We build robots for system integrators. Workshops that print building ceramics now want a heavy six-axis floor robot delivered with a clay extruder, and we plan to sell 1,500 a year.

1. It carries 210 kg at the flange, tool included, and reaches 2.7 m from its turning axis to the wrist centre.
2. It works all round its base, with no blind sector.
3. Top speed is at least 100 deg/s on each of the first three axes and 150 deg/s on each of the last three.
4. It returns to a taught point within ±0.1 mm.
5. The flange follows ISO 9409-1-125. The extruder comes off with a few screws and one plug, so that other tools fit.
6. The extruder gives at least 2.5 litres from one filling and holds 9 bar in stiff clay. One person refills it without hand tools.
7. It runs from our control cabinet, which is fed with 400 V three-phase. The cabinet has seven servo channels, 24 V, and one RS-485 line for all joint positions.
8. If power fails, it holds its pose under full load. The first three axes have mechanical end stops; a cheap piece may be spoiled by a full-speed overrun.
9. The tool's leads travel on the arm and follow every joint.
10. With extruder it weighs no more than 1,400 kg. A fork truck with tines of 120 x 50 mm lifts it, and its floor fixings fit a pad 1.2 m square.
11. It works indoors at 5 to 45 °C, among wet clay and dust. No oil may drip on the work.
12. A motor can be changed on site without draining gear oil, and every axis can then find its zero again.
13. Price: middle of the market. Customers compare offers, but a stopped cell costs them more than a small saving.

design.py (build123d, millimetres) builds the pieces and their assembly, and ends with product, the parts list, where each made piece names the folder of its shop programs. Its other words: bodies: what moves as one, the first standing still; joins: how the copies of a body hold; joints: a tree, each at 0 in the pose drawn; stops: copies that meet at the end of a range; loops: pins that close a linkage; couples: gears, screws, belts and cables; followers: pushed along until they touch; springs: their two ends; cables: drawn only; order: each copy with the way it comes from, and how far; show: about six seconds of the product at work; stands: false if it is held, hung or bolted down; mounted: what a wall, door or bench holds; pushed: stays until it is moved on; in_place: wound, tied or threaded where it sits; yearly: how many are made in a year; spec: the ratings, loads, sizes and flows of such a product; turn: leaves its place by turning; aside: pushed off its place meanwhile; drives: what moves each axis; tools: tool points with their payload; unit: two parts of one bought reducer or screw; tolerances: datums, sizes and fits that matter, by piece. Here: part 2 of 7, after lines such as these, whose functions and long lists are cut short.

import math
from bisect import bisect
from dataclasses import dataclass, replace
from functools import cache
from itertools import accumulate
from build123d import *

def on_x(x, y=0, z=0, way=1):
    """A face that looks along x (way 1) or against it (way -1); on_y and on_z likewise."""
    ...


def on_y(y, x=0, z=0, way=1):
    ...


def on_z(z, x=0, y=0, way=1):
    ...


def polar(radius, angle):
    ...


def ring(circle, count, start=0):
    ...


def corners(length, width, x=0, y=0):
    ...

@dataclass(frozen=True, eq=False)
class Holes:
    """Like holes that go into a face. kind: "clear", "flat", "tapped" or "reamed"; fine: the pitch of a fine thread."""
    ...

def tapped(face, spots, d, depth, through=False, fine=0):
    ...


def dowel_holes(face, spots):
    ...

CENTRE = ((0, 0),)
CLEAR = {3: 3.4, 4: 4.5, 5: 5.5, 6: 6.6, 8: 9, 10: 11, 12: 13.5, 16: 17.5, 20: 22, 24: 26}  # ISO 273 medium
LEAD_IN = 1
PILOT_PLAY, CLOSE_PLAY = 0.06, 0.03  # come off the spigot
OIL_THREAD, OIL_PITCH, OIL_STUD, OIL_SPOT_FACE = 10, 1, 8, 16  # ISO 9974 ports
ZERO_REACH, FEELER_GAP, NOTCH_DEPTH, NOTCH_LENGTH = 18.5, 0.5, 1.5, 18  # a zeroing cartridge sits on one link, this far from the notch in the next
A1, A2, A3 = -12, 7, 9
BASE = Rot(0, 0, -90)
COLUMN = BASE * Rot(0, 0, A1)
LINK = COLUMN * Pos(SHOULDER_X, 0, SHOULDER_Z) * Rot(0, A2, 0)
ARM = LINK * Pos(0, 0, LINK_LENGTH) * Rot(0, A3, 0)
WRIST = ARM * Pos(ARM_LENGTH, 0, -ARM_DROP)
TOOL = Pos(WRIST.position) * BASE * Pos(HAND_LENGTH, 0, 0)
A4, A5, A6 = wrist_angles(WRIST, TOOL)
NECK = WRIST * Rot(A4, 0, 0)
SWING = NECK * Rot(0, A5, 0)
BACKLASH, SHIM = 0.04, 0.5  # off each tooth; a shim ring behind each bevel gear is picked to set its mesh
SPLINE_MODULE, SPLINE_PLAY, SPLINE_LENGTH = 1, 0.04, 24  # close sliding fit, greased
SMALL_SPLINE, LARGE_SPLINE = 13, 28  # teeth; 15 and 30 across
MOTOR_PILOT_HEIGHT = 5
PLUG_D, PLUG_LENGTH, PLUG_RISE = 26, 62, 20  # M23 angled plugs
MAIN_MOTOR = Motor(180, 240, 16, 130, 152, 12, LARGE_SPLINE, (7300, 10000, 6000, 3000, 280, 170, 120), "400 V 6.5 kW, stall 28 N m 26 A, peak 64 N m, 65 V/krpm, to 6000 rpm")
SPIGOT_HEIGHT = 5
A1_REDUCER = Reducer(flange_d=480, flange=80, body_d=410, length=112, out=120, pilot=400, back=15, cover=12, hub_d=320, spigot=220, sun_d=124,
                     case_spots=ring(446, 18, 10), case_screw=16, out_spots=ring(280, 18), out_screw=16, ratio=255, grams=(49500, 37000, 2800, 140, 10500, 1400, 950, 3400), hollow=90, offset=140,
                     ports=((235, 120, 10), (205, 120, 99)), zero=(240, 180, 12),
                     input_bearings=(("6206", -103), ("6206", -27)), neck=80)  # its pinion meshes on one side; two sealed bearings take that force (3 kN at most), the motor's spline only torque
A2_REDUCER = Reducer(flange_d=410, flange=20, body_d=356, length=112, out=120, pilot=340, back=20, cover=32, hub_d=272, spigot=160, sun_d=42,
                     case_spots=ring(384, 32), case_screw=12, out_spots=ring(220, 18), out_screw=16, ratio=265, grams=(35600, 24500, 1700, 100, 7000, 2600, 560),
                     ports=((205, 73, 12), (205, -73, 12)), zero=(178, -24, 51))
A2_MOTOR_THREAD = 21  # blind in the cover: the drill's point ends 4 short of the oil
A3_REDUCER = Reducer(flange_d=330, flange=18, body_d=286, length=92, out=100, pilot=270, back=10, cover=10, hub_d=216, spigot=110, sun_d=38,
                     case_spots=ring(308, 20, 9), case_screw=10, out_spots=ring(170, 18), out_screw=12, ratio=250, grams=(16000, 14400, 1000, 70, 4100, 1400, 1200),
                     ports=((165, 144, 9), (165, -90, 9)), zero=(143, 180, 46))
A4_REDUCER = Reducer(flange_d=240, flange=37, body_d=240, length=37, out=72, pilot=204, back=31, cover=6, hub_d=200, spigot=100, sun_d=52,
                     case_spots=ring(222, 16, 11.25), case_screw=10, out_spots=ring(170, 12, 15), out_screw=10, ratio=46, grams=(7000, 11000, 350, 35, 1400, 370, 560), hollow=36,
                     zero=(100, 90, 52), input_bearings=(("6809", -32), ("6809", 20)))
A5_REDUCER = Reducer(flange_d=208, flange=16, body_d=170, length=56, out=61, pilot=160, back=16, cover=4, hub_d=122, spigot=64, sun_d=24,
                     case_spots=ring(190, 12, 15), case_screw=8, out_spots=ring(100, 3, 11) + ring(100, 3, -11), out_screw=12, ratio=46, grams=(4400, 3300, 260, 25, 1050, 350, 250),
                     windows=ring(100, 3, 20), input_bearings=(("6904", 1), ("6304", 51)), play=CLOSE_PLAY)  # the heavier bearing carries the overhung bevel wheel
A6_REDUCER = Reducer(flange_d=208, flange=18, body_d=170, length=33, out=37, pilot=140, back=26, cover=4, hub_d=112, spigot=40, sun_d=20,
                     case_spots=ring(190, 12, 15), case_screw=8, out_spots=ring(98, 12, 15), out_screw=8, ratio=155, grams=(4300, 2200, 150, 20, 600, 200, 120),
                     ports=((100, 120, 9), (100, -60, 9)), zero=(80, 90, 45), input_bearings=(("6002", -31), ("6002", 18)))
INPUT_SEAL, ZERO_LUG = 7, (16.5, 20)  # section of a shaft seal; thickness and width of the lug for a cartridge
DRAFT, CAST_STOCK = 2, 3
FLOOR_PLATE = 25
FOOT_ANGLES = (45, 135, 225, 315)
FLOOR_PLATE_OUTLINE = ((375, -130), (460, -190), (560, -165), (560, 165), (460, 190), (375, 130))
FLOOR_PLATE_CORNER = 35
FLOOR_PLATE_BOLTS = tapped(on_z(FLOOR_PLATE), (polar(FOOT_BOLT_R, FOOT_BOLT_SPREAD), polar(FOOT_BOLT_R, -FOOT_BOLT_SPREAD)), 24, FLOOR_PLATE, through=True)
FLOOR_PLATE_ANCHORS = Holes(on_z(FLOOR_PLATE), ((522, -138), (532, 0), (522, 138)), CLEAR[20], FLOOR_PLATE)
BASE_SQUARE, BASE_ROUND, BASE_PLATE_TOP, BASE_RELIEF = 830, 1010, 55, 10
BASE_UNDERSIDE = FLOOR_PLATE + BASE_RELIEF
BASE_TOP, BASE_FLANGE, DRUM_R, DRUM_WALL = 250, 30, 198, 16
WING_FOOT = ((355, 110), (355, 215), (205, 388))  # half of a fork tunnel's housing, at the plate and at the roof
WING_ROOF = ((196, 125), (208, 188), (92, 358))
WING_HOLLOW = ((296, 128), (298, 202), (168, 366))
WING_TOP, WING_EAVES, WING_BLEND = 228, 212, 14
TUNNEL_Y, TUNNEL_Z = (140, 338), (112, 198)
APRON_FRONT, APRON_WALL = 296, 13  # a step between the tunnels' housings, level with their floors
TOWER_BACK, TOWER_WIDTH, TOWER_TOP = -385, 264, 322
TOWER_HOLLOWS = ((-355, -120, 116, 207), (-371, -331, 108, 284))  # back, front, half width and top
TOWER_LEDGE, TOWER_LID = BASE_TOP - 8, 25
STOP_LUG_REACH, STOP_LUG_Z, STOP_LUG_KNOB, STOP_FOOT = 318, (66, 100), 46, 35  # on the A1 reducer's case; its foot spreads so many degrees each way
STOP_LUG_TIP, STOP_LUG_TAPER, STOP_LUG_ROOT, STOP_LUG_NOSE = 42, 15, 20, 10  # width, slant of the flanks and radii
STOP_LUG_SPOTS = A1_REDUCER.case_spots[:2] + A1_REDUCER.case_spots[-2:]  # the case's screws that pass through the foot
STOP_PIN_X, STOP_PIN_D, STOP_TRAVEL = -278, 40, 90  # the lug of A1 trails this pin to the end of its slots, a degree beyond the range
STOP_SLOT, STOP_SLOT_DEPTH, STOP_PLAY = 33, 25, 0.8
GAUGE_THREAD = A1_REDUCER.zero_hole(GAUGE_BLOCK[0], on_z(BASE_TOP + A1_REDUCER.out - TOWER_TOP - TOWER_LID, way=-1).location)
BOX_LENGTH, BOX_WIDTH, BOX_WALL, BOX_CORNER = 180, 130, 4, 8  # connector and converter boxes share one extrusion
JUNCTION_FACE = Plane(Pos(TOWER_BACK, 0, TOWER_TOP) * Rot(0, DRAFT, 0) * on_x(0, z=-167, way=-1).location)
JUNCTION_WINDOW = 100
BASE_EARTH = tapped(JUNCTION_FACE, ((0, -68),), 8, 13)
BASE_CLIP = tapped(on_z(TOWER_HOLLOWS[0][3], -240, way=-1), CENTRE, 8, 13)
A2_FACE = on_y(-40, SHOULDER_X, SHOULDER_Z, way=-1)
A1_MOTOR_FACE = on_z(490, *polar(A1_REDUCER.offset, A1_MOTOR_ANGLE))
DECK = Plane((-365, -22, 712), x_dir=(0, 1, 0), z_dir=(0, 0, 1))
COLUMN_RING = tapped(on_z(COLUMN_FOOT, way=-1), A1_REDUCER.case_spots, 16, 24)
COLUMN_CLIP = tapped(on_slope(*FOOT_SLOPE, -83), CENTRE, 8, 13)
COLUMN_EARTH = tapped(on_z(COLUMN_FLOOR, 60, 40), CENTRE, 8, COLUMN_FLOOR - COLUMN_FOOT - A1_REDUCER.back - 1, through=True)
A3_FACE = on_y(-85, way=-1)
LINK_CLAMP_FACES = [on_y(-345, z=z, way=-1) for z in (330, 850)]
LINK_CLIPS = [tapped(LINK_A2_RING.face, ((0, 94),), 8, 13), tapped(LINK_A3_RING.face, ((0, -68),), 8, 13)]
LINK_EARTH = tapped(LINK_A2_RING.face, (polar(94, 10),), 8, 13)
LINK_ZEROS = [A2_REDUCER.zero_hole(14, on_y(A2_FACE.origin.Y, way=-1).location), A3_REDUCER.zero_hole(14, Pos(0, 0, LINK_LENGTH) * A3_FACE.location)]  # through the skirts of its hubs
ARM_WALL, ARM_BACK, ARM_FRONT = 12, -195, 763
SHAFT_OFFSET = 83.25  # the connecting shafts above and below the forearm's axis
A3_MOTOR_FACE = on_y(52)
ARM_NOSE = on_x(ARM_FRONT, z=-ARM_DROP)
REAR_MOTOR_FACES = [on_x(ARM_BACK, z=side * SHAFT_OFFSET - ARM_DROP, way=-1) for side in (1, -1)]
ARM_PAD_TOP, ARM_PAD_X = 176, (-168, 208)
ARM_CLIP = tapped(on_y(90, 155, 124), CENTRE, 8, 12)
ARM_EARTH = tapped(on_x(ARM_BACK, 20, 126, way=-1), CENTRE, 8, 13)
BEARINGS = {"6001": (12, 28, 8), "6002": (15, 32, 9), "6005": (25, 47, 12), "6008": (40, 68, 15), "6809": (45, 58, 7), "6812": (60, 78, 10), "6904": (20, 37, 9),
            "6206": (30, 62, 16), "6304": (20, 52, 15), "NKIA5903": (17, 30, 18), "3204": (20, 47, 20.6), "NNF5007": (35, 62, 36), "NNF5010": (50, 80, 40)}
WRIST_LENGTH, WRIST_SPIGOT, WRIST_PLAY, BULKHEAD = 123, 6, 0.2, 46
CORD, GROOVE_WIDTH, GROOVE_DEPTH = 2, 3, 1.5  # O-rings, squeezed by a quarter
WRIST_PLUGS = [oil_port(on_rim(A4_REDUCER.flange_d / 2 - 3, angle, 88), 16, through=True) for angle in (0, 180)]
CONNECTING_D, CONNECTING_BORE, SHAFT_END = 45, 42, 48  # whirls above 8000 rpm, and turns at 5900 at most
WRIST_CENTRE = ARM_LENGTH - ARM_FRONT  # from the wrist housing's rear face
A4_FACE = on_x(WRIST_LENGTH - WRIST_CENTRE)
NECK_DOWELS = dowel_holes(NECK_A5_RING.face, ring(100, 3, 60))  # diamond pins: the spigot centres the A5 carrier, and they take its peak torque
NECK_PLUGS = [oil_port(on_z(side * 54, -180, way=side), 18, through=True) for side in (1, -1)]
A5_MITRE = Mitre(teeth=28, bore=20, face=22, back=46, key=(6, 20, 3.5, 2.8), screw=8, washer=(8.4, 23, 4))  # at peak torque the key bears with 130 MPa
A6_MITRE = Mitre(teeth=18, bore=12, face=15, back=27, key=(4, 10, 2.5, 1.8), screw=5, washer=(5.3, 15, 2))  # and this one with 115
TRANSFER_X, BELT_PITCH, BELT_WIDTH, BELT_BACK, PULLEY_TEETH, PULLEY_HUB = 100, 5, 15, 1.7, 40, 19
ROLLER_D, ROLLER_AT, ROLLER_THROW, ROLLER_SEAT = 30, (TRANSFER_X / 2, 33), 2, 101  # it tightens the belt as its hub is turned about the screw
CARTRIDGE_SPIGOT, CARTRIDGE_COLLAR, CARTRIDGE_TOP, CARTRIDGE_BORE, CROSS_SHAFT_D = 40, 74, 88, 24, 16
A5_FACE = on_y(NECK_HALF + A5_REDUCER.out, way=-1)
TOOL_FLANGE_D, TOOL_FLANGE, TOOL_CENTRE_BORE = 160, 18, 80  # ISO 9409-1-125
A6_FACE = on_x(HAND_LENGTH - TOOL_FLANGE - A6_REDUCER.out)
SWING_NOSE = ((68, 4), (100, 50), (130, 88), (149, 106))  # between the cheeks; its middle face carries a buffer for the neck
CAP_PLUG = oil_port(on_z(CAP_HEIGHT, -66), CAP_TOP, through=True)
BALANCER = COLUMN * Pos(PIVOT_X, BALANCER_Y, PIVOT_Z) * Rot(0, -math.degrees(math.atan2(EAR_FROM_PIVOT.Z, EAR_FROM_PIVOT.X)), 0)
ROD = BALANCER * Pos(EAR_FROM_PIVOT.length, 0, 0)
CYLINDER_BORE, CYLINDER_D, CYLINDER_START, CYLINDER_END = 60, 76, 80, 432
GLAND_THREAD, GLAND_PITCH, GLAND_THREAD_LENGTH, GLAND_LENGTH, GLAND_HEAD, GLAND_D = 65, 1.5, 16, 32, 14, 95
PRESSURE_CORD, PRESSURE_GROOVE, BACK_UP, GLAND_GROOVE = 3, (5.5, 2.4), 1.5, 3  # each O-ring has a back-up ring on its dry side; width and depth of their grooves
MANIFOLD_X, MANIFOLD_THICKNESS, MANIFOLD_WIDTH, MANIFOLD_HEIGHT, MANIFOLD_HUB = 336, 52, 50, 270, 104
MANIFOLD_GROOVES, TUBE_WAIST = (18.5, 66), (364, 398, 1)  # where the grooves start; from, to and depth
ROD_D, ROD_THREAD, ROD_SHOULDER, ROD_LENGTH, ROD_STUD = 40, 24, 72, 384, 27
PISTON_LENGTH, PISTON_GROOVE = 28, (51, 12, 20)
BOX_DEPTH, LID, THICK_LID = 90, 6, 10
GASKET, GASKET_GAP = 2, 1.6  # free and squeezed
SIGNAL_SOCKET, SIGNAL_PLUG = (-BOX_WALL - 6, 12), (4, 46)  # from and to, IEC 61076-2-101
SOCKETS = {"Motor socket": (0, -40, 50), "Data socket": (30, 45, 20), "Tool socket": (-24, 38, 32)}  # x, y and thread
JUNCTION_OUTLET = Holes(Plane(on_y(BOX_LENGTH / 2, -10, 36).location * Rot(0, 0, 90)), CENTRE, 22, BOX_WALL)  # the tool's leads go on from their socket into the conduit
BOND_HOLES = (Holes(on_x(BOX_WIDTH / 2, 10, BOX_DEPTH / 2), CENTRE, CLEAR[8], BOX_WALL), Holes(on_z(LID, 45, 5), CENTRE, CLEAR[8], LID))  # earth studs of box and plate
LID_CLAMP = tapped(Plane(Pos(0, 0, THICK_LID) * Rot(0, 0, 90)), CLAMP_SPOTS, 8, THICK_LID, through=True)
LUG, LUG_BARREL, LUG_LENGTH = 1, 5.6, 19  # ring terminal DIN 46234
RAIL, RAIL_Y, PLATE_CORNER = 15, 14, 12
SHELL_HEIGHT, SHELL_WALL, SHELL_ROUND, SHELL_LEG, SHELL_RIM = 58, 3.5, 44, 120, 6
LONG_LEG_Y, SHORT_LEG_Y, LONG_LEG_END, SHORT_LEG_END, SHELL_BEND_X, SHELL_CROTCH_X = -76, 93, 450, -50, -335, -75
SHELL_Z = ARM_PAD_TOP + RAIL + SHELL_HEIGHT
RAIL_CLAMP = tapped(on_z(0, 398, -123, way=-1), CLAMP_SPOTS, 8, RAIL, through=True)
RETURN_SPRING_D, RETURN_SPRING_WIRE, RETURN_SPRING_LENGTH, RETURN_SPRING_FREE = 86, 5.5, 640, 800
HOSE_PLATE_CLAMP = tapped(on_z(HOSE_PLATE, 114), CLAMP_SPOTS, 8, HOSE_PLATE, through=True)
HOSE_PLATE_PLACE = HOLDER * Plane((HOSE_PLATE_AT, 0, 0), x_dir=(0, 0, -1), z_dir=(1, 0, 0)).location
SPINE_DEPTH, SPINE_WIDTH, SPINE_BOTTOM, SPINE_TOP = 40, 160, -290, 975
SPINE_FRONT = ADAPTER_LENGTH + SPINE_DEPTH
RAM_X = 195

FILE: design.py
COVER, COVER_HALF, COVER_FRONT, COVER_BACK, COVER_RADIUS = 1.5, 109.5, 282, 45, 16
COVER_TOP, COVER_SPLIT, COVER_STEP, COVER_BOTTOM = 955, 312, 170, -300
DOOR_TOP, DOOR_EDGE, DOOR_CHAMFER, DOOR_RADIUS = 298, 240, 18, 2
VENT_Z, VENT_ROWS, VENT_COLUMNS, VENT_PITCH, VENT_DIAMOND = 475, 23, 10, (18.5, 17), (12.5, 23)
HINGE_Z, HINGE_SIZE, HINGE_RIVETS = (256, -4, -264), 40, corners(24, 22)
HINGE_RISE, RIVET_HOLE, COVER_HOLE = 5, 4.2, 6
PLATE_OUTLINE = ((SPINE_FRONT - RAM_X, -108), (40, -108), (78, -84), (78, 84), (40, 108), (SPINE_FRONT - RAM_X, 108))
TIE_SPOTS = corners(92, 142)
NOZZLE_PLATE_Z, BARREL_PLATE_Z, MOTOR_PLATE_Z, TOP_FRAME_Z = (-215, -190), (150, 190), (600, 630), (880, 900)
PLATE_SCREW_Y, COVER_SCREW_X = 30, (-70, 25)
BARREL_BORE, BARREL_HONED, BARREL_D, BARREL_Z = 110, 110.2, 120, (-182, 160)
CONE_NECK, CONE_END, NOZZLE_THREAD, NOZZLE_TIP, NOZZLE_BORE, NOZZLE_FLATS = 100, -275, 24, -325, 6, 27
NOZZLE_STUD = 30
# With the piston drawn up into the barrel plate and two gate bars off, barrel and cone slide out through the door to be refilled
BARREL_SLOTS = {NOZZLE_PLATE_Z: (CONE_NECK + 0.4, NOZZLE_PLATE_Z[1] - NOZZLE_PLATE_Z[0]), BARREL_PLATE_Z: (BARREL_D + 0.4, BARREL_Z[1] + 1 - BARREL_PLATE_Z[0])}
GATE_BAR, GATE_SIZE, GATE_X = 6, (17, 176), 69
GATE_SPOTS = ((GATE_X, 80), (GATE_X, -80))
GATE_THREADS = {NOZZLE_PLATE_Z: tapped(on_z(NOZZLE_PLATE_Z[1]), GATE_SPOTS, 5, 12), BARREL_PLATE_Z: tapped(on_z(BARREL_PLATE_Z[0], way=-1), GATE_SPOTS, 5, 12)}
CROSSHEAD_Z, CROSSHEAD, CROSSHEAD_CLEAR = 450, 25, 28
RAM_TRAVEL = (BARREL_PLATE_Z[1] + CROSSHEAD_CLEAR - CROSSHEAD_Z, MOTOR_PLATE_Z[0] - CROSSHEAD_CLEAR - CROSSHEAD - CROSSHEAD_Z)
RAM_D, RAM_BORE, RAM_LENGTH = 76, 56, 343
RAM_SPOTS = ring(66, 4, 90)
CLAY_PISTON, PISTON_SPIGOT, PISTON_POCKET = 40, 30, (28, -20)  # the pocket clears the end of the ball screw
RAM_LOCKS = [tapped(on_x(side * (RAM_D / 2 - 1), z=12, way=side), CENTRE, 6, (RAM_D - RAM_BORE) / 2, through=True) for side in (1, -1)]
PISTON_HOLE = Holes(on_x(RAM_BORE / 2, z=RAM_LOCKS[0].face.origin.Z), CENTRE, 6.2, RAM_BORE)
NUT_SPOTS = tuple(polar(25.5, a) for a in (45, 135, 225, 315))  # DIN 69051 nut, 25 x 5
GUIDE_D, GUIDE_BUSH, RAM_BUFFER = 20, 26, 34
GEAR_MOTOR_SPOTS = corners(70, 70)
SENSOR_SPOT, SENSOR_REACH = ((0, 78),), CROSSHEAD_CLEAR - 5  # they switch at 8, which is 3 before the ends of the travel
SENSOR_TAIL = BARREL_PLATE_Z[1] - BARREL_PLATE_Z[0] + SIGNAL_SOCKET[1]  # the thread for the plug stands clear of the thicker plate
RETAINER, RETAINER_D, RETAINER_HOLE, GEAR_MOTOR_PILOT = 3, 80, 41, 40
RETAINER_SCREWS = tapped(on_z(MOTOR_PLATE_Z[0], way=-1), ring(62, 4), 5, 11)
PLATE_LEVELS = (NOZZLE_PLATE_Z, BARREL_PLATE_Z, MOTOR_PLATE_Z, TOP_FRAME_Z)
GUIDE_SPAN, GUIDE_SEAT = MOTOR_PLATE_Z[0] - BARREL_PLATE_Z[1], 3  # each end of a rod stands in a bored seat
GUIDE_LENGTH = GUIDE_SPAN + 2 * GUIDE_SEAT
GUIDE_SEATS = {level: [on_z(level[way > 0], x, y, way) for x, y in TIE_SPOTS] for level, way in ((BARREL_PLATE_Z, 1), (MOTOR_PLATE_Z, -1))}
GUIDE_THREADS = (tapped(on_z(GUIDE_LENGTH), CENTRE, 12, 27), tapped(on_z(0, way=-1), CENTRE, 12, 27))
CROSSHEAD_SIZE, CROSSHEAD_CORNER, BALL_NUT_D = (130, 180), 19, 40
CROSSHEAD_NUT = tapped(on_z(CROSSHEAD), NUT_SPOTS, 6, 14)
CROSSHEAD_RAM = Holes(on_z(CROSSHEAD - 6), RAM_SPOTS, CLEAR[5], CROSSHEAD - 6)
RAM_THREADS = tapped(on_z(RAM_LENGTH), RAM_SPOTS, 5, 13)
MAGNET_LENGTH = 20
PLATE_FRONT = PLATE_OUTLINE[3][0]
MAGNET_HOLES = {level: Holes(on_x(PLATE_FRONT, -68, level[1] - 14), CENTRE, 12.1, RAM_X + PLATE_FRONT + MAGNET_LENGTH + COVER - COVER_FRONT, "flat") for level in BARREL_SLOTS}
T_SLOT = ((2, -4), (2, 4), (-4, 4), (-4, 8), (-8, 8), (-12, 4), (-12, -4), (-8, -8), (-4, -8), (-4, -4))  # slot 8
CONDUIT_Z, FITTING_FLANGE, FITTING_LENGTH = 335, 6, 30
FITTING_SCREWS = tapped(on_x(-SPINE_DEPTH / 2, z=CONDUIT_Z, way=-1), ((0, PLATE_SCREW_Y), (0, -PLATE_SCREW_Y)), 6, 12)
OUTLET_SCREWS = tapped(JUNCTION_OUTLET.face, FITTING_SCREWS.spots, 6, BOX_WALL, through=True)
TOOL_THREAD, TOOL_PLUG = (40, 8, 22), (46, 64)  # the extruder's connector: thread, from and to; where the conduit ends in the plug, and the plug's end
GEAR_MOTOR_LENGTH, ENCODER_SPOT, ENCODER_PLUG = 280, (-30, -18), 36
COVER_SLOT = ((135, 230), 66, 10)  # centre, length and width, in the left side
EDGE_SCREW_X, EDGE_SCREW_Z, COVER_SPACER = SPINE_FRONT - SPINE_DEPTH / 2, (860, 445, 220, 120, 25, -230), COVER_HALF - COVER - SPINE_WIDTH / 2
EDGE_THREADS = [tapped(on_y(side * SPINE_WIDTH / 2, z=z, way=side), CENTRE, 5, 10) for side in (1, -1) for z in EDGE_SCREW_Z]
BRACKET_TOP, BRACKET_FOOT, BRACKET_BACK, BRACKET_Y = SPINE_TOP + 5, SPINE_TOP - 60, -44, (-14, 16, 44)  # holds the encoder's lead, in the spine's frame; y: its plate, its leg, both
BRACKET_HOLES = Holes(on_x(SPINE_DEPTH / 2 + COVER, PLATE_SCREW_Y, BRACKET_FOOT), ((15, 0), (35, 0)), CLEAR[5], COVER)
BRACKET_THREADS = tapped(BRACKET_HOLES.face.offset(-COVER), BRACKET_HOLES.spots, 5, 10)
BRACKET_GLAND = Holes(on_z(BRACKET_TOP, BRACKET_BACK + 13), CENTRE, 12.5, COVER)

# Table and tile
TABLE_AT, TABLE_SIZE, TABLE_PROFILE = (130, -1665), (1100, 380, 735), 45
PRINT_BOARD = (830, 350, 4)
TILE_AT, TILE_SIZE = (125, -1520), (460, 135, 230)
TILE_Z = TABLE_SIZE[2] - 2 + PRINT_BOARD[2]

# Where the units sit
FLIP = Rot(180, 0, 0)
A1_UNIT, A2_UNIT, A3_UNIT = COLUMN * COLUMN_RING.face.location, COLUMN * A2_FACE.location, ARM * A3_FACE.location
A4_UNIT, A5_UNIT, A6_UNIT = WRIST * A4_FACE.location, SWING * A5_FACE.location, SWING * A6_FACE.location
A1_CARRIER, A2_CARRIER, A3_CARRIER = A1_UNIT * Rot(0, 0, A1), A2_UNIT * Rot(0, 0, -A2), A3_UNIT * Rot(0, 0, A3)
A4_CARRIER, A5_CARRIER, A6_CARRIER = A4_UNIT * Rot(0, 0, A4), A5_UNIT * Rot(0, 0, A5), A6_UNIT * Rot(0, 0, A6)
TOWER = BASE * Pos(0, 0, TOWER_TOP)
GAUGE = TOWER * Pos(0, 0, TOWER_LID)
ZERO_SEATS = [frame * holes.face.location for frame, holes in ((GAUGE, GAUGE_THREAD), *[(LINK, holes) for holes in LINK_ZEROS], (A4_UNIT, A4_REDUCER.zero_hole(ZERO_LUG[0])),
                                                               (A6_UNIT, A6_REDUCER.zero_hole(ZERO_LUG[0])))]
HOUSING = ARM * ARM_NOSE.location
A4_LINE, A5_LINE = (HOUSING * Rot(0, 0, turn) * Pos(SHAFT_OFFSET, 0, 0) for turn in (0, 180))
CONNECTING_SHAFTS = [line * Pos(0, 0, ARM_BACK - ARM_FRONT - SPLINE_LENGTH + SHAFT_END) for line in (A4_LINE, A5_LINE)]
A1_MOTOR = COLUMN * A1_MOTOR_FACE.location * FLIP * Rot(0, 0, -90)
A2_MOTOR = A2_UNIT * Pos(0, 0, -A2_REDUCER.back) * Rot(0, 0, 90)
A3_MOTOR = ARM * A3_MOTOR_FACE.location * FLIP * Rot(0, 0, 90)
A4_MOTOR, A5_MOTOR = (ARM * face.location * FLIP * Rot(0, 0, 180) for face in REAR_MOTOR_FACES)
A6_MOTOR = HOUSING * Pos(0, 0, -WRIST_SPIGOT)
MAIN_MOTORS, WRIST_MOTORS = (A1_MOTOR, A2_MOTOR, A3_MOTOR), (A4_MOTOR, A5_MOTOR)
CROSS_LINES = (NECK * on_y(0, way=-1).location, SWING * on_y(0, TRANSFER_X, way=-1).location)
BELT_LINE = SWING * on_y(0, way=-1).location
ROLLER = BELT_LINE * Pos(*ROLLER_AT)
A6_BEVELS = [NECK * on_x(0, way=-1).location * Rot(0, 0, 90), *[line * Rot(0, 0, 180 / A6_MITRE.teeth) for line in CROSS_LINES], SWING * on_x(TRANSFER_X).location * Rot(0, 0, 90)]
A5_BEVEL, CROSS_SHAFTS = NECK * on_y(0).location * Rot(0, 0, 180 / A5_MITRE.teeth + 90 - A4), A6_BEVELS[1:3]
CENTRE_APEX, A5_APEX, A6_APEX = Pos(0, 0, WRIST_CENTRE) * FLIP, Pos(0, 0, A5_FACE.origin.Y) * FLIP, Pos(0, 0, TRANSFER_X - A6_FACE.origin.X)  # the mitre gears on their shafts
CENTRE_LINE = A6_BEVELS[0] * CENTRE_APEX.inverse()
SMALL_BEARINGS = [NECK * on_x(-32, way=-1).location, *[line * Pos(0, 0, A6_MITRE.back) for line in CROSS_LINES]]  # open, so that oil reaches the cross shafts' seals
PULLEY_BEARINGS = [line * Pos(0, 0, CARTRIDGE_TOP - BEARINGS["6001"][2]) for line in CROSS_LINES]
FLANGE, ADAPTER, RAM = TOOL * on_x(-TOOL_FLANGE).location, TOOL * on_x(0).location, TOOL * Pos(RAM_X, 0, 0)
JUNCTION, CONVERTER = BASE * JUNCTION_FACE.location, COLUMN * DECK.location
JUNCTION_BOX, CONVERTER_BOX = (face * Pos(0, 0, GASKET_GAP) for face in (JUNCTION, CONVERTER))
CONNECTOR_PLATE, CONVERTER_LID = (box * Pos(0, 0, BOX_DEPTH + GASKET_GAP) for box in (JUNCTION_BOX, CONVERTER_BOX))
CONDUIT_START = JUNCTION_BOX * JUNCTION_OUTLET.face.location
BOND_STUDS = [frame * holes.face.location for frame, holes in zip((JUNCTION_BOX, CONNECTOR_PLATE), BOND_HOLES)]
BOND_LUGS = [stud * Pos(0, 0, -holes.depth) * FLIP * Rot(0, 0, turn) for stud, holes, turn in zip(BOND_STUDS, BOND_HOLES, (-90, 90))]
SOCKET_PLACES = {name: CONNECTOR_PLATE * Pos(x, y) for name, (x, y, _) in SOCKETS.items()}
CYLINDER, MANIFOLD = BALANCER * on_x(0).location, BALANCER * on_x(MANIFOLD_X).location
GLAND, PISTON = CYLINDER * Pos(0, 0, CYLINDER_END - GLAND_LENGTH), ROD * on_x(-ROD_SHOULDER - ROD_LENGTH - PISTON_LENGTH).location
MANIFOLD_SEALS = (MANIFOLD * Pos(0, 0, MANIFOLD_GROOVES[0]), MANIFOLD * Pos(0, 0, MANIFOLD_GROOVES[1] + PRESSURE_GROOVE[0]) * FLIP)  # the dry walls of the grooves
GLAND_SEAL = GLAND * Pos(0, 0, GLAND_GROOVE + PRESSURE_GROOVE[0]) * FLIP
OIL_PLUGS = [frame * port.face.location for frame, ports in ((A1_UNIT, A1_REDUCER.oil_ports), (A2_UNIT, A2_REDUCER.oil_ports), (A3_UNIT, A3_REDUCER.oil_ports), (HOUSING, WRIST_PLUGS), (NECK, NECK_PLUGS),
                                                             (A5_UNIT * FLIP, [CAP_PLUG]), (A6_UNIT, A6_REDUCER.oil_ports)) for port in ports]
REAR_EYE, ROD_EYE = BALANCER * on_y(0).location, ROD * on_y(0).location
HOSE_RAIL, SHELL = ARM * Pos(0, RAIL_Y, ARM_PAD_TOP), ARM * Pos(0, RAIL_Y, SHELL_Z)
OUTLET, INLET = SHELL * on_x(LONG_LEG_END, LONG_LEG_Y).location, SHELL * on_x(SHORT_LEG_END, SHORT_LEG_Y).location
SHELL_EDGE = SHELL_LEG / 2 + SHELL_RIM
LATCHES = [*[Pos(x, LONG_LEG_Y + side * SHELL_EDGE) * Rot(0, 0, 90 * side) for x, side in ((0, 1), (405, 1), (405, -1))], Pos(-90, SHORT_LEG_Y + SHELL_EDGE) * Rot(0, 0, 90),
           *[Pos(SHELL_BEND_X, (LONG_LEG_Y + SHORT_LEG_Y) / 2) * Rot(0, 0, angle) * Pos((SHORT_LEG_Y - LONG_LEG_Y) / 2 + SHELL_EDGE, 0) for angle in (155, 230)]]
HOSE_CLAMPS = [CONVERTER_LID * LID_CLAMP.face.location, *[LINK * face.location for face in LINK_CLAMP_FACES], HOSE_RAIL * RAIL_CLAMP.face.location, HOSE_PLATE_PLACE * HOSE_PLATE_CLAMP.face.location]
HOSE_LOOP = [(622, 15, 195), (712, 130, 55), (811, 240, -80), (965, 318, -125), (1135, 335, -15)]  # on the forearm; the last three points carry the wear rings
SPRING_SEAT = OUTLET * Pos(0, 0, -14 - RETURN_SPRING_LENGTH)
WEAR_RINGS = [ARM * Plane(HOSE_LOOP[k], z_dir=way).location for k, way in ((2, (0.65, 0.5, -0.57)), (3, (0.96, 0.27, 0.1)), (4, (0.58, -0.06, 0.81)))]
SHORT_CLIPS = [ARM * ARM_CLIP.seats()[0], COLUMN * COLUMN_CLIP.seats()[0]]
LONG_CLIPS = [BASE * BASE_CLIP.seats()[0], *[LINK * holes.seats()[0] * Rot(0, 0, 90) for holes in LINK_CLIPS]]
EARTH_POINTS = [(frame * holes.seats()[0], turns) for frame, holes, turns in ((BASE, BASE_EARTH, (25, 155)), (COLUMN, COLUMN_EARTH, (-80, 55)), (LINK, LINK_EARTH, (220, 150)), (ARM, ARM_EARTH, (90,)))]
EARTH_LUGS = [seat * Pos(0, 0, k * LUG) * Rot(0, 0, turn) for seat, turns in EARTH_POINTS for k, turn in enumerate(turns)]
IN_GROOVE = Pos(0, 0, -GROOVE_DEPTH / 2)
NOSE_FACES = [[Vector(x, 0, side * z) for x, z in SWING_NOSE[1:3][::side]] for side in (1, -1)]
WRIST_BUFFERS = [SWING * Plane((a + b) / 2, x_dir=b - a, z_dir=Vector(0, 1, 0).cross(b - a)).location for a, b in NOSE_FACES]
SPINE, RAM_FOOT = TOOL * Pos(SPINE_FRONT - SPINE_DEPTH / 2, 0, 0), RAM * Pos(0, 0, CROSSHEAD_Z - RAM_LENGTH)
TOOL_CONNECTOR, BRACKET_SEAT = (SPINE * holes.face.location for holes in (FITTING_SCREWS, BRACKET_GLAND))
LIMIT_SENSORS = [RAM * on_z(z, *SENSOR_SPOT[0], way).location for z, way in ((BARREL_PLATE_Z[1], 1), (MOTOR_PLATE_Z[0], -1))]
SENSOR_PLUGS = [at * Pos(0, 0, SIGNAL_SOCKET[1] - SENSOR_TAIL) * FLIP for at in LIMIT_SENSORS]
HINGES = [TOOL * Pos(DOOR_EDGE, COVER_HALF + HINGE_RISE, z) for z in HINGE_Z]


# Sculpted bodies

def section(x, y0, y1, z0, z1, n, mid, slope):
    """The outline across X at x: y0 to y1 wide at height mid, z0 to z1 high; n says how full the halves above and below are. Both lean in from mid by slope, the draft."""
    y, half, edges = (y0 + y1) / 2, (y1 - y0) / 2, []
    for high, power in zip((z1 - mid, z0 - mid), n):
        lean = min(slope * abs(high), 0.6 * half)
        turns = [k * math.pi / 400 for k in range(401)]
        rise = [abs(math.sin(t)) ** (2 / power) if 0 < k < 400 else 0 for k, t in enumerate(turns)]
        fine = [Vector(x, y + (half - lean * r) * math.copysign(abs(math.cos(t)) ** (2 / power), math.cos(t)), mid + high * r) for t, r in zip(turns, rise)]
        run = [0, *accumulate((b - a).length for a, b in zip(fine, fine[1:]))]
        spots = [(bisect(run, s := run[-1] * k / 12) - 1, s) for k in range(1, 12)]
        points = [fine[0], *(fine[i] + (fine[i + 1] - fine[i]) * ((s - run[i]) / (run[i + 1] - run[i])) for i, s in spots), fine[-1]]
        ways = [Vector(0, -lean, way * high).normalized() * (run[-1] / 12) for way in (1, -1)]
        edges.append(Edge.make_spline(points, ways, parameters=list(range(13)), scale=False))
    return Wire(edges)

def even(rows, count):
    """Rows at even steps, on curves that pass through the given ones and never overshoot them."""
    steps = [math.hypot(b[0] - a[0], max(abs(v - u) for u, v in zip(a[1:5], b[1:5]))) for a, b in zip(rows, rows[1:])]
    rates = [[(v - u) / h for u, v in zip(a, b)] for a, b, h in zip(rows, rows[1:], steps)]
    slopes = [rates[0], *([2 * p * q / (p + q) if p * q > 0 else 0 for p, q in zip(a, b)] for a, b in zip(rates, rates[1:])), rates[-1]]
    out = []
    for i in range(count):
        s, k = i * sum(steps) / (count - 1), 0
        while k < len(steps) - 1 and s > steps[k]:
            s, k = s - steps[k], k + 1
        t, h = s / steps[k], steps[k]
        out.append([(1 + 2 * t) * (1 - t) ** 2 * a + t * (1 - t) ** 2 * h * p + t * t * (3 - 2 * t) * b + t * t * (t - 1) * h * q
                    for a, b, p, q in zip(rows[k], rows[k + 1], slopes[k], slopes[k + 1])])
    return out


def body(rows, at, wall=0, mid=0, count=30):
    """A smooth solid along the X of at through rows (x, y0, y1, z0, z1, n above, n below), parted at z = mid. With wall: the room inside it."""
    def slope(rows, k, i):
        a, b = rows[max(k - 1, 0)], rows[min(k + 1, len(rows) - 1)]
        return (b[i] - a[i]) / (b[0] - a[0])

    rows = even([(r[0], *(r[i] + wall * math.hypot(1, slope(rows, k, i)) * (1 if i % 2 else -1) for i in range(1, 5)), *r[5:]) for k, r in enumerate(rows)], count)
    steep = [min(math.hypot(1, max(abs(slope(rows, k, 1)), abs(slope(rows, k, 2)))), 4) for k in range(count)]
    return Solid.make_loft([at * section(*r[:5], r[5:], mid, math.tan(math.radians(DRAFT)) * s) for r, s in zip(rows, steep)])


# Features

def turned(*profile, at=Plane.XY, rounds=None):
    """A body of revolution about the z of at, from its (radius, z) corners; rounds: {corner number: radius}."""
    with BuildPart() as part:
        with BuildSketch(Plane.XZ) as sketch:
            Polygon(*profile, align=None)
            for k, radius in (rounds or {}).items():
                fillet(sketch.vertices().sort_by_distance((*profile[k], 0))[0], radius)
        revolve(axis=Axis.Z)
    return part.part if at == Plane.XY else at * part.part


def outline(*points, radius=0):
    """A polygon with rounded corners."""
    area = sum(a[0] * b[1] - a[1] * b[0] for a, b in zip(points, points[1:] + points[:1]))
    with BuildSketch() as sketch:
        Polygon(*(points if area > 0 else points[::-1]), align=None)
        if radius:
            fillet(sketch.vertices(), radius)
    return sketch.sketch


def pear(a, ra, b, rb):
    """Two circles and the tangents between them."""
    a, b = Vector(*a), Vector(*b)
    way = math.degrees(math.atan2((b - a).Y, (b - a).X))
    open_by = math.degrees(math.acos((ra - rb) / (b - a).length))
    with BuildSketch() as sketch:
        with BuildLine():
            first = CenterArc(a, ra, way + open_by, 360 - 2 * open_by)
            second = CenterArc(b, rb, way - open_by, 2 * open_by)
            Line(first @ 1, second @ 0)
            Line(second @ 1, first @ 0)
        make_face()
    return sketch.sketch


def boss(face, d, height, mode=Mode.ADD):
    """A cylinder on a face; a negative height goes into it."""
    with Locations(face.location * Pos(0, 0, height / 2)):
        Cylinder(d / 2, abs(height), mode=mode)


def bore(face, d, depth, lead=LEAD_IN):
    """A flat-bottomed bore with a lead-in."""
    mouth = ((d / 2, -lead), (d / 2 + lead, 0)) if lead else ((d / 2, 0),)
    add(turned((0, -depth), (d / 2, -depth), *mouth, (0, 0), at=face), mode=Mode.SUBTRACT)


def drill(*sets):
    """Cuts sets of holes. A blind one ends in the drill's point, and a blind thread's drill goes three pitches further."""
    tools = []
    for holes in sets:
        r, depth = holes.d / 2, holes.depth
        profile = [(0, 0), (r, 0), (r, -depth)]
        if holes.kind in ("tapped", "reamed") and not holes.through:
            r = holes.core / 2
            profile.append((r, -depth))
            if holes.kind == "tapped":
                depth += 3 * holes.pitch
                profile.append((r, -depth))
        point = 0 if holes.through else r / math.tan(math.radians(holes.point / 2))
        tool = turned(*profile, (0, -depth - point))
        tools += [seat * tool for seat in holes.seats()]
    add(tools, mode=Mode.SUBTRACT)


def zero_notch(face):
    """A vee along the x of a face, as a pointed cutter leaves it."""
    with BuildPart() as vee:
        extrude(Plane.YZ * outline((0, -NOTCH_DEPTH), (2 * NOTCH_DEPTH, NOTCH_DEPTH), (-2 * NOTCH_DEPTH, NOTCH_DEPTH)), amount=NOTCH_LENGTH / 2, both=True)
        with GridLocations(NOTCH_LENGTH, 0, 2, 1):
            Cone(0, 2 * NOTCH_DEPTH, 2 * NOTCH_DEPTH, rotation=(0, 0, 90))
    add(face * vee.part, mode=Mode.SUBTRACT)


def flank(module, teeth, backlash, pressure=20, steps=4, dedendum=1.25):
    """One side of an involute tooth from root to tip, as (radius, radians from the tooth's middle)."""
    pitch, angle = module * teeth / 2, math.radians(pressure)
    base, root, tip = pitch * math.cos(angle), pitch - dedendum * module, pitch + module
    middle = (math.pi * module / 2 - backlash) / (2 * pitch) + math.tan(angle) - angle
    radii = [max(base, root) + (tip - max(base, root)) * k / steps for k in range(steps + 1)]
    side = [(r, middle - math.tan(math.acos(base / r)) + math.acos(base / r)) for r in radii]
    return [(root, middle)] * (root < base - 0.05) + side


def gear_points(module, teeth, backlash, pressure=20, steps=3, dedendum=1.25):
    side = flank(module, teeth, backlash, pressure, steps, dedendum)
    tooth = [(r, -a) for r, a in side] + side[::-1]
    return [polar(r, math.degrees(a) + 360 * k / teeth) for k in range(teeth) for r, a in tooth]


def gear(module, teeth):
    return outline(*gear_points(module, teeth, BACKLASH))


def spline(teeth, socket=False):
    """Involute spline; the socket has play all round, and its tips clear the fillets at the shaft's roots."""
    grow, backlash, dedendum = (1 + SPLINE_PLAY / teeth, 0, 0.9) if socket else (1, BACKLASH / 2, 1.25)
    return outline(*[(x * grow, y * grow) for x, y in gear_points(SPLINE_MODULE, teeth, backlash, steps=4, dedendum=dedendum)])


# Servo motors, bought

def make_motor_housing(m):
    notch, room = m.hole_pitch / 2 - m.screw - 1, 0.42 * m.square
    cap = m.length - 22
    with BuildPart() as part:
        with BuildSketch():
            RectangleRounded(m.square, m.square, m.screw)
        extrude(amount=-m.flange)
        for start, end, inset in ((m.flange, cap, 1.5), (m.flange, 30, 0), (32, 0.52 * m.length, 0), (0.52 * m.length + 2, 0.75 * m.length, 0), (0.75 * m.length + 2, cap, 0)):
            with BuildSketch(Plane.XY.offset(-start)):  # end shield, stator, brake and rear shield, with seams between them
                Rectangle(m.square - 2 * inset, m.square - 2 * inset)
                with GridLocations(2 * notch + 60, 2 * notch + 60, 2, 2):
                    RectangleRounded(60, 60, m.screw + 1, mode=Mode.SUBTRACT)
            extrude(amount=start - end)
        with BuildSketch(Plane.XY.offset(-cap)) as lid:
            Rectangle(0.8 * m.square, 0.8 * m.square)
            chamfer(lid.vertices(), 0.17 * m.square)
        extrude(amount=-19, taper=8)
        boss(on_z(3 - m.length), 0.3 * m.square, -3)
        ties = 0.32 * m.square + notch + 0.3 * m.screw
        for x, y in corners(ties, ties):  # heads of the tie screws
            with BuildSketch(on_z(-cap, x, y, -1)):
                Circle(m.square / 40)
                RegularPolygon(m.square / 70, 6, mode=Mode.SUBTRACT)
            extrude(amount=m.square / 30)
        if m is MAIN_MOTOR:
            for length, width, rise in ((50, 104, 3), (34, 78, 8)):  # lid over the brake's terminals
                with BuildSketch(on_x(m.square / 2 - 2, z=26 - cap)):
                    RectangleRounded(length, width, 4)
                extrude(amount=rise + 2)
        add(turned((0, 0), ((m.pilot - PILOT_PLAY) / 2, 0), ((m.pilot - PILOT_PLAY) / 2, MOTOR_PILOT_HEIGHT - 1), (m.pilot / 2 - 1, MOTOR_PILOT_HEIGHT), (0, MOTOR_PILOT_HEIGHT)))
        with Locations((0, m.square / 2, 42 - m.length)):
            Box(0.62 * m.square, 10, 36)
        for side in (1, -1):
            boss(on_y(m.square / 2, m.plug(side).position.X, 40 - m.length), 18, PLUG_RISE - 2)
        shaft, seat = m.spline / 2 + 7, m.spline / 2 + 18
        add(turned((0, 6), (shaft, 6), (shaft, -4), (seat, -4), (seat, -20), (room, -20), (room, 62 - m.length), (seat, 62 - m.length),
                   (seat, 46 - m.length), (shaft, 46 - m.length), (shaft, 40 - m.length), (seat, 40 - m.length), (seat, 10 - m.length), (0, 10 - m.length)), mode=Mode.SUBTRACT)
        drill(Holes(Plane.XY, m.spots, CLEAR[m.screw], m.flange))
    return part.part


def make_motor_plug():
    """Keyed M23 angled plug; its mouth is the origin."""
    r = PLUG_D / 2
    with BuildPart() as part:
        add(turned((0, 0), (r - 3, 0), (r - 3, -8), (r, -10), (r, -30), (r + 1, -30), (r + 1, -PLUG_LENGTH + 3), (r - 2, -PLUG_LENGTH), (0, -PLUG_LENGTH)))
        boss(on_y(0, z=20 - PLUG_LENGTH), 23, 5 - PLUG_RISE)
        boss(on_y(-2, z=20 - PLUG_LENGTH), 18, -PLUG_RISE, Mode.SUBTRACT)
    return part.part


def sleeve(inside, outside, start, end):
    return turned((inside / 2, start), (outside / 2, start), (outside / 2, end), (inside / 2, end))


def make_motor_stator(m):
    gap, room, end = 0.25 * m.square, 0.42 * m.square, 96 - m.length
    return turned((gap + 3, -22), (room - 4, -22), (room - 4, -36), (room, -36), (room, end + 14), (room - 4, end + 14), (room - 4, end), (gap + 3, end),
                  (gap + 3, end + 14), (gap, end + 14), (gap, -36), (gap + 3, -36))


def make_motor_rotor(m):
    shaft, magnets = m.spline / 2 + 6, 0.25 * m.square - 0.7
    with BuildPart() as part:
        add(turned((0, 4), (shaft, 4), (shaft, -20.1), (shaft + 3, -20.1), (shaft + 3, -36), (magnets, -36), (magnets, 110 - m.length), (shaft + 3, 110 - m.length),
                   (shaft + 3, 93 - m.length), (0.36 * m.square, 93 - m.length), (0.36 * m.square, 88.2 - m.length), (shaft + 3, 88.2 - m.length),  # brake disc
                   (shaft + 3, 62.1 - m.length), (shaft, 62.1 - m.length), (shaft, 16 - m.length), (0, 16 - m.length)))
        extrude(on_z(4) * spline(m.spline, socket=True), amount=-4.5 - SPLINE_LENGTH, mode=Mode.SUBTRACT)
    return part.part


def make_motor_bearing(m):
    return sleeve(m.spline + 12.05, m.spline + 36, 0, 16)


def make_motor_brake(m):
    return sleeve(m.spline + 24, 0.84 * m.square, 62 - m.length, 88 - m.length)


def make_motor_resolver(m):
    return sleeve(m.spline + 13, m.spline + 36, 18 - m.length, 40 - m.length)


# Reducers, bought

RING_PINS = 40


def input_way(r):
    """The bore round the input gear, which clears the inner rings of its bearings. In a neck it also seats the seal."""
    if r.neck:
        return r.shaft_d + 2 * INPUT_SEAL
    return sum(BEARINGS[r.input_bearings[0][0]][:2]) / 2 if r.input_bearings else r.shaft_d + 2


def input_seats(r):
    for size, z in r.input_bearings:
        boss(on_z(z, *r.input_spot), *BEARINGS[size][1:], Mode.SUBTRACT)


def make_reducer_case(r, motor=None):
    start, _, discs, discs_end, _ = r.levels
    pilot, ring_r = (r.pilot - r.play) / 2, round(0.96 * r.inner)
    nose = [(r.body_d / 2, r.flange), (r.body_d / 2, r.length - 1), (r.body_d / 2 - 1, r.length)] if r.length > r.flange else []
    with BuildPart() as part:
        add(turned((r.inner, -r.back), (pilot - 1, -r.back), (pilot, 1 - r.back), (pilot, 0), (r.flange_d / 2 - 1, 0), (r.flange_d / 2, 1), (r.flange_d / 2, r.flange - 0.5),
                   (r.flange_d / 2 - 0.5, r.flange), *nose, (r.inner, r.length), (r.inner, discs_end), (ring_r, discs_end), (ring_r, discs), (r.inner, discs)))
        with BuildSketch(Plane.XY.offset(discs)):
            with PolarLocations(ring_r, RING_PINS):
                Circle(0.03 * r.inner)
        extrude(amount=discs_end - discs)
        boss(on_z(-r.back), 2 * r.inner, r.cover)
        for size, z in r.input_bearings[:1]:
            if z < start:
                hub = r.neck - r.play if r.neck else BEARINGS[size][1] + 8
                add(turned(*stepped(z - 2, (hub, start), hole=input_way(r), edge=LEAD_IN), at=on_z(0, *r.input_spot)))
        if r is not A5_REDUCER:  # that one is driven through its carrier
            boss(on_z(start, *r.input_spot), input_way(r), -r.cover - 10, Mode.SUBTRACT)
        input_seats(r)
        if not r.input_bearings:
            boss(on_z(start, *r.input_spot), r.shaft_d + 2 * INPUT_SEAL, -INPUT_SEAL, Mode.SUBTRACT)
        for x, y in r.windows:
            boss(on_z(-r.back, x, y), 42, r.cover, Mode.SUBTRACT)
        if r.offset:
            boss(on_z(-r.back), r.hollow + 12, r.cover, Mode.SUBTRACT)
            boss(on_z(start), r.hollow + 10 + 2 * INPUT_SEAL, -INPUT_SEAL, Mode.SUBTRACT)
        if motor:
            bore(on_z(-r.back, way=-1), motor.pilot, MOTOR_PILOT_HEIGHT + 1)
            drill(tapped(on_z(-r.back, way=-1), motor.spots, motor.screw, A2_MOTOR_THREAD))
        drill(Holes(on_z(r.flange), r.case_spots, CLEAR[r.case_screw], r.flange))
        for port, (radius, _, _) in zip(r.oil_ports, r.ports):
            drill(Holes(port.face, CENTRE, 6, radius - r.inner + 10))
            drill(port, counterbores(port, OIL_SPOT_FACE - 1, 5))
    return part.part


def make_notched_case(r, motor=None):
    """On the main axes the case has the zero notch."""
    with BuildPart() as part:
        add(make_reducer_case(r, motor))
        zero_notch(r.notch)
    return part.part


def make_lugged_case(r):
    """On A4 and A6 a lug of the case holds the zeroing cartridge over the output."""
    (radius, angle, z), (thickness, width) = r.zero, ZERO_LUG
    with BuildPart() as part:
        add(make_reducer_case(r))
        with BuildSketch(Plane.XY.offset(r.flange)):
            with PolarLocations(radius + ZERO_REACH - thickness / 2, 1, angle):
                RectangleRounded(thickness, width, 2)
        extrude(amount=z + 8 - r.flange)
        drill(r.zero_hole(thickness))
    return part.part


def stop_lug_plan(r):
    """The lug on the rim of the case, seen along the axis."""
    rim, tip = r.flange_d / 2 - 1, STOP_LUG_TIP / 2
    root = tip + (STOP_LUG_REACH - r.body_d / 2) * math.tan(math.radians(STOP_LUG_TAPER))
    with BuildSketch() as sketch:
        Circle(rim)
        add(outline((r.body_d / 2, -root), (STOP_LUG_REACH, -tip), (STOP_LUG_REACH, tip), (r.body_d / 2, root), radius=STOP_LUG_NOSE))
        fillet([v for v in sketch.vertices() if v.X > 0 and abs(math.hypot(v.X, v.Y) - rim) < 0.01], STOP_LUG_ROOT)
        Circle(r.body_d / 2 - 1, mode=Mode.SUBTRACT)
        add(outline((0, 0), polar(r.flange_d, STOP_FOOT), polar(r.flange_d, -STOP_FOOT)), mode=Mode.INTERSECT)
    return sketch.sketch


def stop_lug(r):
    """The lug with its foot and its round end."""
    (top, bottom), knob = STOP_LUG_Z, STOP_LUG_REACH - STOP_LUG_KNOB / 2
    with BuildPart() as part:
        with BuildSketch(Plane.XZ):
            add(outline((0, top), (knob, top), (knob, bottom), (0, bottom)))
            with Locations((knob - 0.5, (top + bottom) / 2)):
                Circle(STOP_LUG_KNOB / 2)
        extrude(amount=r.flange_d / 2, both=True)
        extrude(stop_lug_plan(r), amount=r.out, mode=Mode.INTERSECT)
    return part.part


def make_a1_reducer_case():
    r = A1_REDUCER
    with BuildPart() as part:
        add(make_notched_case(r))
        add(stop_lug(r))
        add(input_bearing_places(r)[0] * sleeve(r.shaft_d + 2, input_way(r), -2, -0.5))  # dust lip of the neck
        with BuildSketch(Plane.XY.offset(r.flange)):  # notches between the screws, but for where the lug stands
            with PolarLocations(r.flange_d / 2, len(r.case_spots) - 1, 360 / len(r.case_spots), 360 - 360 / len(r.case_spots)):
                RectangleRounded(44, 36, 8)
        extrude(amount=-38, mode=Mode.SUBTRACT)
        drill(Holes(on_z(STOP_LUG_Z[1]), STOP_LUG_SPOTS, CLEAR[r.case_screw], STOP_LUG_Z[1]))
    return part.part


def reducer_out_holes(r):
    """Tapped, but for the reducer that is screwed on through its posts."""
    if not r.windows:
        return tapped(on_z(r.out), r.out_spots, r.out_screw, 1.5 * r.out_screw + 3, through=True)
    return Holes(on_z(r.out), r.out_spots, CLEAR[r.out_screw], r.out - r.levels[1])


def carrier_posts(r, grow=0):
    with BuildSketch() as sketch:
        with PolarLocations(0.68 * r.inner, 3):
            SlotCenterToCenter(0.24 * r.inner, 0.24 * r.inner + 2 * grow, rotation=90)
    return sketch.sketch


def make_reducer_carrier(r):
    _, hold, discs, discs_end, seal = r.levels
    spigot, j = (r.spigot - r.play) / 2, r.journal
    with BuildPart() as part:
        add(turned((0, hold), (j, hold), (j, discs), (0, discs)))
        extrude(on_z(discs) * carrier_posts(r), amount=discs_end - discs)
        boss(on_z(discs_end), 2 * j, r.length + 2 - discs_end)
        add(turned((0, r.length + 2), (r.hub_d / 2, r.length + 2), (r.hub_d / 2, r.out - 1), (r.hub_d / 2 - 1, r.out), (spigot, r.out),
                   (spigot, r.out + SPIGOT_HEIGHT - 1), (spigot - 1, r.out + SPIGOT_HEIGHT), (0, r.out + SPIGOT_HEIGHT)))
        if r.offset:
            boss(on_z(-r.back), r.hollow + 10, r.back + discs_end)  # cable tube
        if r.hollow:
            boss(on_z(-r.back), r.hollow, r.back + r.out + SPIGOT_HEIGHT, Mode.SUBTRACT)
        boss(on_z(hold), input_way(r), max([discs, *(z + BEARINGS[size][2] + 1 for size, z in r.input_bearings)]) - hold, Mode.SUBTRACT)
        input_seats(r)
        if r is A4_REDUCER:
            zero_notch(r.notch)
        if r is A5_REDUCER:
            size, z = r.input_bearings[1]
            boss(on_z(z), sum(BEARINGS[size][:2]) / 2, -1, Mode.SUBTRACT)  # relief for the inner ring
            drill(dowel_holes(on_z(r.out), NECK_DOWELS.spots))
        drill(reducer_out_holes(r), Holes(on_z(hold, way=-1), ring(r.crank_circle, 3, 60), r.crank_d, discs_end + 4 - hold))
    return part.part


def disc_thickness(r):
    return (r.levels[3] - r.levels[2]) / 2


def make_reducer_disc(r):
    mean, lobes = round(0.96 * r.inner) - 0.03 * r.inner - 2 * r.throw - 0.3, RING_PINS - 1
    rim = [polar(mean + r.throw * math.sin(k * math.pi / 2), 90 * k / lobes) for k in range(4 * lobes + 1)]
    with BuildPart() as part:
        with BuildSketch():
            with BuildLine():
                for k in range(0, 4 * lobes, 2):
                    ThreePointArc(*rim[k:k + 3])
            make_face()
            add(carrier_posts(r, r.throw + 0.5), mode=Mode.SUBTRACT)
            Circle(r.disc_bore / 2, mode=Mode.SUBTRACT)
            with PolarLocations(r.crank_circle / 2, 3, 60):
                Circle(r.crank_d / 2 + 2 * r.throw, mode=Mode.SUBTRACT)
        extrude(amount=disc_thickness(r) - 0.5)
    return part.part


def make_reducer_crank(r):
    """A crank with its planet and two eccentrics."""
    start, hold, discs, discs_end, _ = r.levels
    planet = (start + hold) / 2 + 1 if r.offset else start + 1
    with BuildPart() as part:
        boss(on_z(planet), r.crank_circle - r.sun_d - 1, hold - 1 - planet)
        boss(on_z(planet), r.crank_d, discs_end + 4 - planet)
        for k, side in enumerate((1, -1)):
            boss(on_z(discs + k * disc_thickness(r), side * r.throw), r.crank_d + 4 * r.throw, disc_thickness(r))
    return part.part


def make_reducer_bearing(r):
    """Angular-contact main bearing."""
    width, j = r.levels[2] - r.levels[1] - 1, r.journal + 0.03
    a, b = j + (r.inner - j) / 3, r.inner - (r.inner - j) / 3
    return turned((j, 0), (a, 0), (a, 2), (b, 2), (b, 0), (r.inner, 0), (r.inner, width), (b, width), (b, width - 2), (a, width - 2), (a, width), (j, width))


def make_reducer_seal(r):
    start, j = r.levels[4] + 1, r.journal + 0.03
    return turned((j, start), (j + 2, start), (j + 2, r.length - 2), (r.inner - 2, r.length - 2), (r.inner - 2, start), (r.inner, start), (r.inner, r.length), (j, r.length))


def make_cover_seal(r, shaft):
    return lip_seal(shaft, shaft + 2 * INPUT_SEAL, r.levels[0] - INPUT_SEAL, r.levels[0])


def make_reducer_input(r, reach):
    """Input gear of a main axis; its spline starts at the motor's flange, reach behind z = 0."""
    start, hold = r.levels[:2]
    with BuildPart() as part:
        boss(on_z(start + 1), 34 if r.offset else r.sun_d, (hold - start) / 2 - 1 if r.offset else hold - start - 1.2)
        if r.neck:
            (size, rear), (_, front) = r.input_bearings
            boss(on_z(front), r.shaft_d + 6, rear + BEARINGS[size][2] - front)  # shoulders between the bearings
        boss(on_z(5 - reach), r.shaft_d, reach + start - 4)
        extrude(on_z(5 - reach) * spline(LARGE_SPLINE), amount=-5 - SPLINE_LENGTH)
    return part.part


def make_a1_centre_gear():
    r = A1_REDUCER
    start, hold = r.levels[:2]
    step, tube, rim = (start + hold) / 2, r.hollow / 2 + 5, r.offset - 17.5
    return turned((tube, start + 1), (rim, start + 1), (rim, step), (r.sun_d / 2, step), (r.sun_d / 2, hold), (tube, hold))


def disc_places(r):
    return [Pos(side * r.throw, 0, r.levels[2] + k * disc_thickness(r)) for k, side in enumerate((1, -1))]


def crank_places(r):
    return [Pos(x, y) for x, y in ring(r.crank_circle, 3, 60)]


def main_bearing_places(r):
    return [Pos(0, 0, r.levels[1] + 1), Pos(0, 0, r.levels[3])]


def input_bearing_places(r):
    return [Pos(*r.input_spot, z) for _, z in r.input_bearings]


# Base

def make_floor_plate():
    with BuildPart() as part:
        extrude(outline(*FLOOR_PLATE_OUTLINE, radius=FLOOR_PLATE_CORNER), amount=FLOOR_PLATE)
        drill(FLOOR_PLATE_BOLTS, FLOOR_PLATE_ANCHORS)
    return part.part


def wing_outline(half, side, inset=0, radius=22):
    points = [(x - inset, side * (y - (inset if k else -inset))) for k, (x, y) in enumerate(half)]
    return outline(*points, *[(-x, y) for x, y in points[::-1]], radius=radius)


def wing(side):
    """The housing of a fork tunnel, with a blend all round its roof."""
    with BuildPart() as part:
        loft([on_z(BASE_PLATE_TOP - 5) * wing_outline(WING_FOOT, side), on_z(WING_TOP) * wing_outline(WING_ROOF, side)], ruled=True)
        split(bisect_by=Plane((0, side * WING_ROOF[0][1], WING_TOP - 1), z_dir=(0, side * (WING_TOP - 1 - WING_EAVES), WING_ROOF[2][1] - WING_ROOF[0][1])), keep=Keep.BOTTOM)
        fillet(part.faces().sort_by(Axis.Z)[-1].edges(), WING_BLEND)
    return part.part


def apron(inset=0):
    """The step in front of the drum, or with inset the hollow under it."""
    foot, half = BASE_UNDERSIDE if inset else BASE_PLATE_TOP - 5, WING_FOOT[0][1] + (-6 if inset else 40)
    with BuildPart() as part:
        loft([on_z(z) * outline((0, -half), (front - inset, -half), (front - inset, half), (0, half), radius=20) for z, front in ((foot, WING_FOOT[0][0] - 3), (TUNNEL_Z[0] - 2 - inset, APRON_FRONT))], ruled=True)
        fillet(part.edges().group_by(Axis.Z)[-1], WING_BLEND - inset / 2)
    return part.part


def fork_tunnel(side, length=900):
    (y0, y1), (z0, z1) = TUNNEL_Y, TUNNEL_Z
    with BuildPart() as part:
        with BuildSketch(on_x(0, side * (y0 + y1) / 2, (z0 + z1) / 2)):
            RectangleRounded(z1 - z0, y1 - y0, 10)
        extrude(amount=length / 2, both=True)
        boss(Plane.XY, 2 * DRUM_R + 16, BASE_TOP, Mode.SUBTRACT)
    return part.part


@cache
def base_skin(stock=0):
    """The solid base; stock lies on the faces that are machined."""
    sole, lean = BASE_UNDERSIDE, math.tan(math.radians(DRAFT))
    with BuildPart() as part:
        add([wing(1), wing(-1), apron()])
        with BuildSketch(Plane.XY.offset(sole)) as plate:
            Rectangle(BASE_SQUARE, BASE_SQUARE)
            Circle(BASE_ROUND / 2, mode=Mode.INTERSECT)
            fillet(plate.vertices(), 30)
        extrude(amount=BASE_PLATE_TOP - sole, taper=DRAFT)
        fillet(part.faces().filter_by_position(Axis.Z, BASE_PLATE_TOP - 0.1, BASE_PLATE_TOP + 0.1).sort_by(SortBy.AREA)[-1].outer_wire().edges(), 5)
        for angle in FOOT_ANGLES:
            extrude(Rot(0, 0, angle) * Pos(0, 0, sole) * outline((405, -150), (482, -98), (494, 0), (482, 98), (405, 150), radius=12), amount=-BASE_RELIEF - stock, taper=DRAFT)
        add(turned((0, sole + 5), (DRUM_R + 45, sole + 5), (DRUM_R + 45, BASE_PLATE_TOP - 1), (DRUM_R + 10, BASE_PLATE_TOP + 14), (DRUM_R - stock * lean, BASE_TOP + stock), (0, BASE_TOP + stock), rounds={3: 25}))
        loft([on_z(z) * outline((back := TOWER_BACK + (z - TOWER_TOP) * lean, -half), (-150, -half), (-150, half), (back, half), radius=9)
              for z, half in ((sole + 5, TOWER_WIDTH / 2 + 6), (TOWER_TOP + 5, TOWER_WIDTH / 2 - 6))], ruled=True)
        loft([on_z(z) * outline(*corners(x - 108, 2 * y + 44, -46 - x / 2)) for z, (x, y) in ((BASE_PLATE_TOP - 5, WING_FOOT[0]), (WING_TOP - 2, WING_ROOF[0]))], ruled=True)  # joins tower and tunnels
        with Locations((-270, 0, TOWER_TOP + stock)):
            Box(300, 300, 20, align=(Align.CENTER, Align.CENTER, Align.MIN), mode=Mode.SUBTRACT)
        add(turned((0, BASE_TOP + stock), (DRUM_R + 1, BASE_TOP + stock), (DRUM_R + 3, TOWER_LEDGE), (STOP_LUG_REACH + 6, TOWER_LEDGE), (STOP_LUG_REACH + 10, TOWER_TOP + 10), (0, TOWER_TOP + 10)), mode=Mode.SUBTRACT)
    return part.part


def base_hollows(stock=0):
    """The hollows under the drum, the tower, the apron and the tunnels."""
    roof = BASE_TOP - BASE_FLANGE - stock
    with BuildPart() as part:
        for side in (1, -1):
            loft([on_z(BASE_UNDERSIDE) * wing_outline(WING_FOOT, side, 12, 12), on_z(TUNNEL_Z[0] - 13) * wing_outline(WING_HOLLOW, side, radius=12)], ruled=True)
        add(apron(APRON_WALL))
        add(turned((0, 0), (DRUM_R + 11, 0), (DRUM_R + 16, TUNNEL_Z[0]), (0, TUNNEL_Z[0])), mode=Mode.SUBTRACT)
        add(turned((0, BASE_UNDERSIDE), (DRUM_R + 10 - DRUM_WALL, BASE_UNDERSIDE), (DRUM_R - DRUM_WALL, roof + stock + 4), (DRUM_R - 34, roof + stock + 4), (DRUM_R - 38 - stock, roof), (0, roof), rounds={2: 8}))
        for back, front, half, top in TOWER_HOLLOWS:
            extrude(on_z(BASE_UNDERSIDE) * outline((back, -half), (front, -half), (front, half), (back, half), radius=14), amount=top - BASE_UNDERSIDE, taper=DRAFT / 2)
    return part.part


def junction_window():
    return turned(*stepped(-50, (JUNCTION_WINDOW, 50)), at=JUNCTION_FACE)


def stop_slot(width=STOP_SLOT):
    with BuildSketch() as sketch:
        with Locations((STOP_PIN_X, 0)):
            SlotCenterToCenter(2 * STOP_TRAVEL - STOP_PLAY, width, rotation=90)
    return sketch.sketch


def stop_pin_profile():
    journal = STOP_SLOT - STOP_PLAY
    return stepped(TOWER_LEDGE - STOP_SLOT_DEPTH, (journal, TOWER_LEDGE + 2), (STOP_PIN_D, TOWER_TOP - 1), (journal, TOWER_TOP + TOWER_LID), edge=1)


def make_stop_pin():
    with BuildPart() as part:
        add(turned(*stop_pin_profile()))
    return part.part
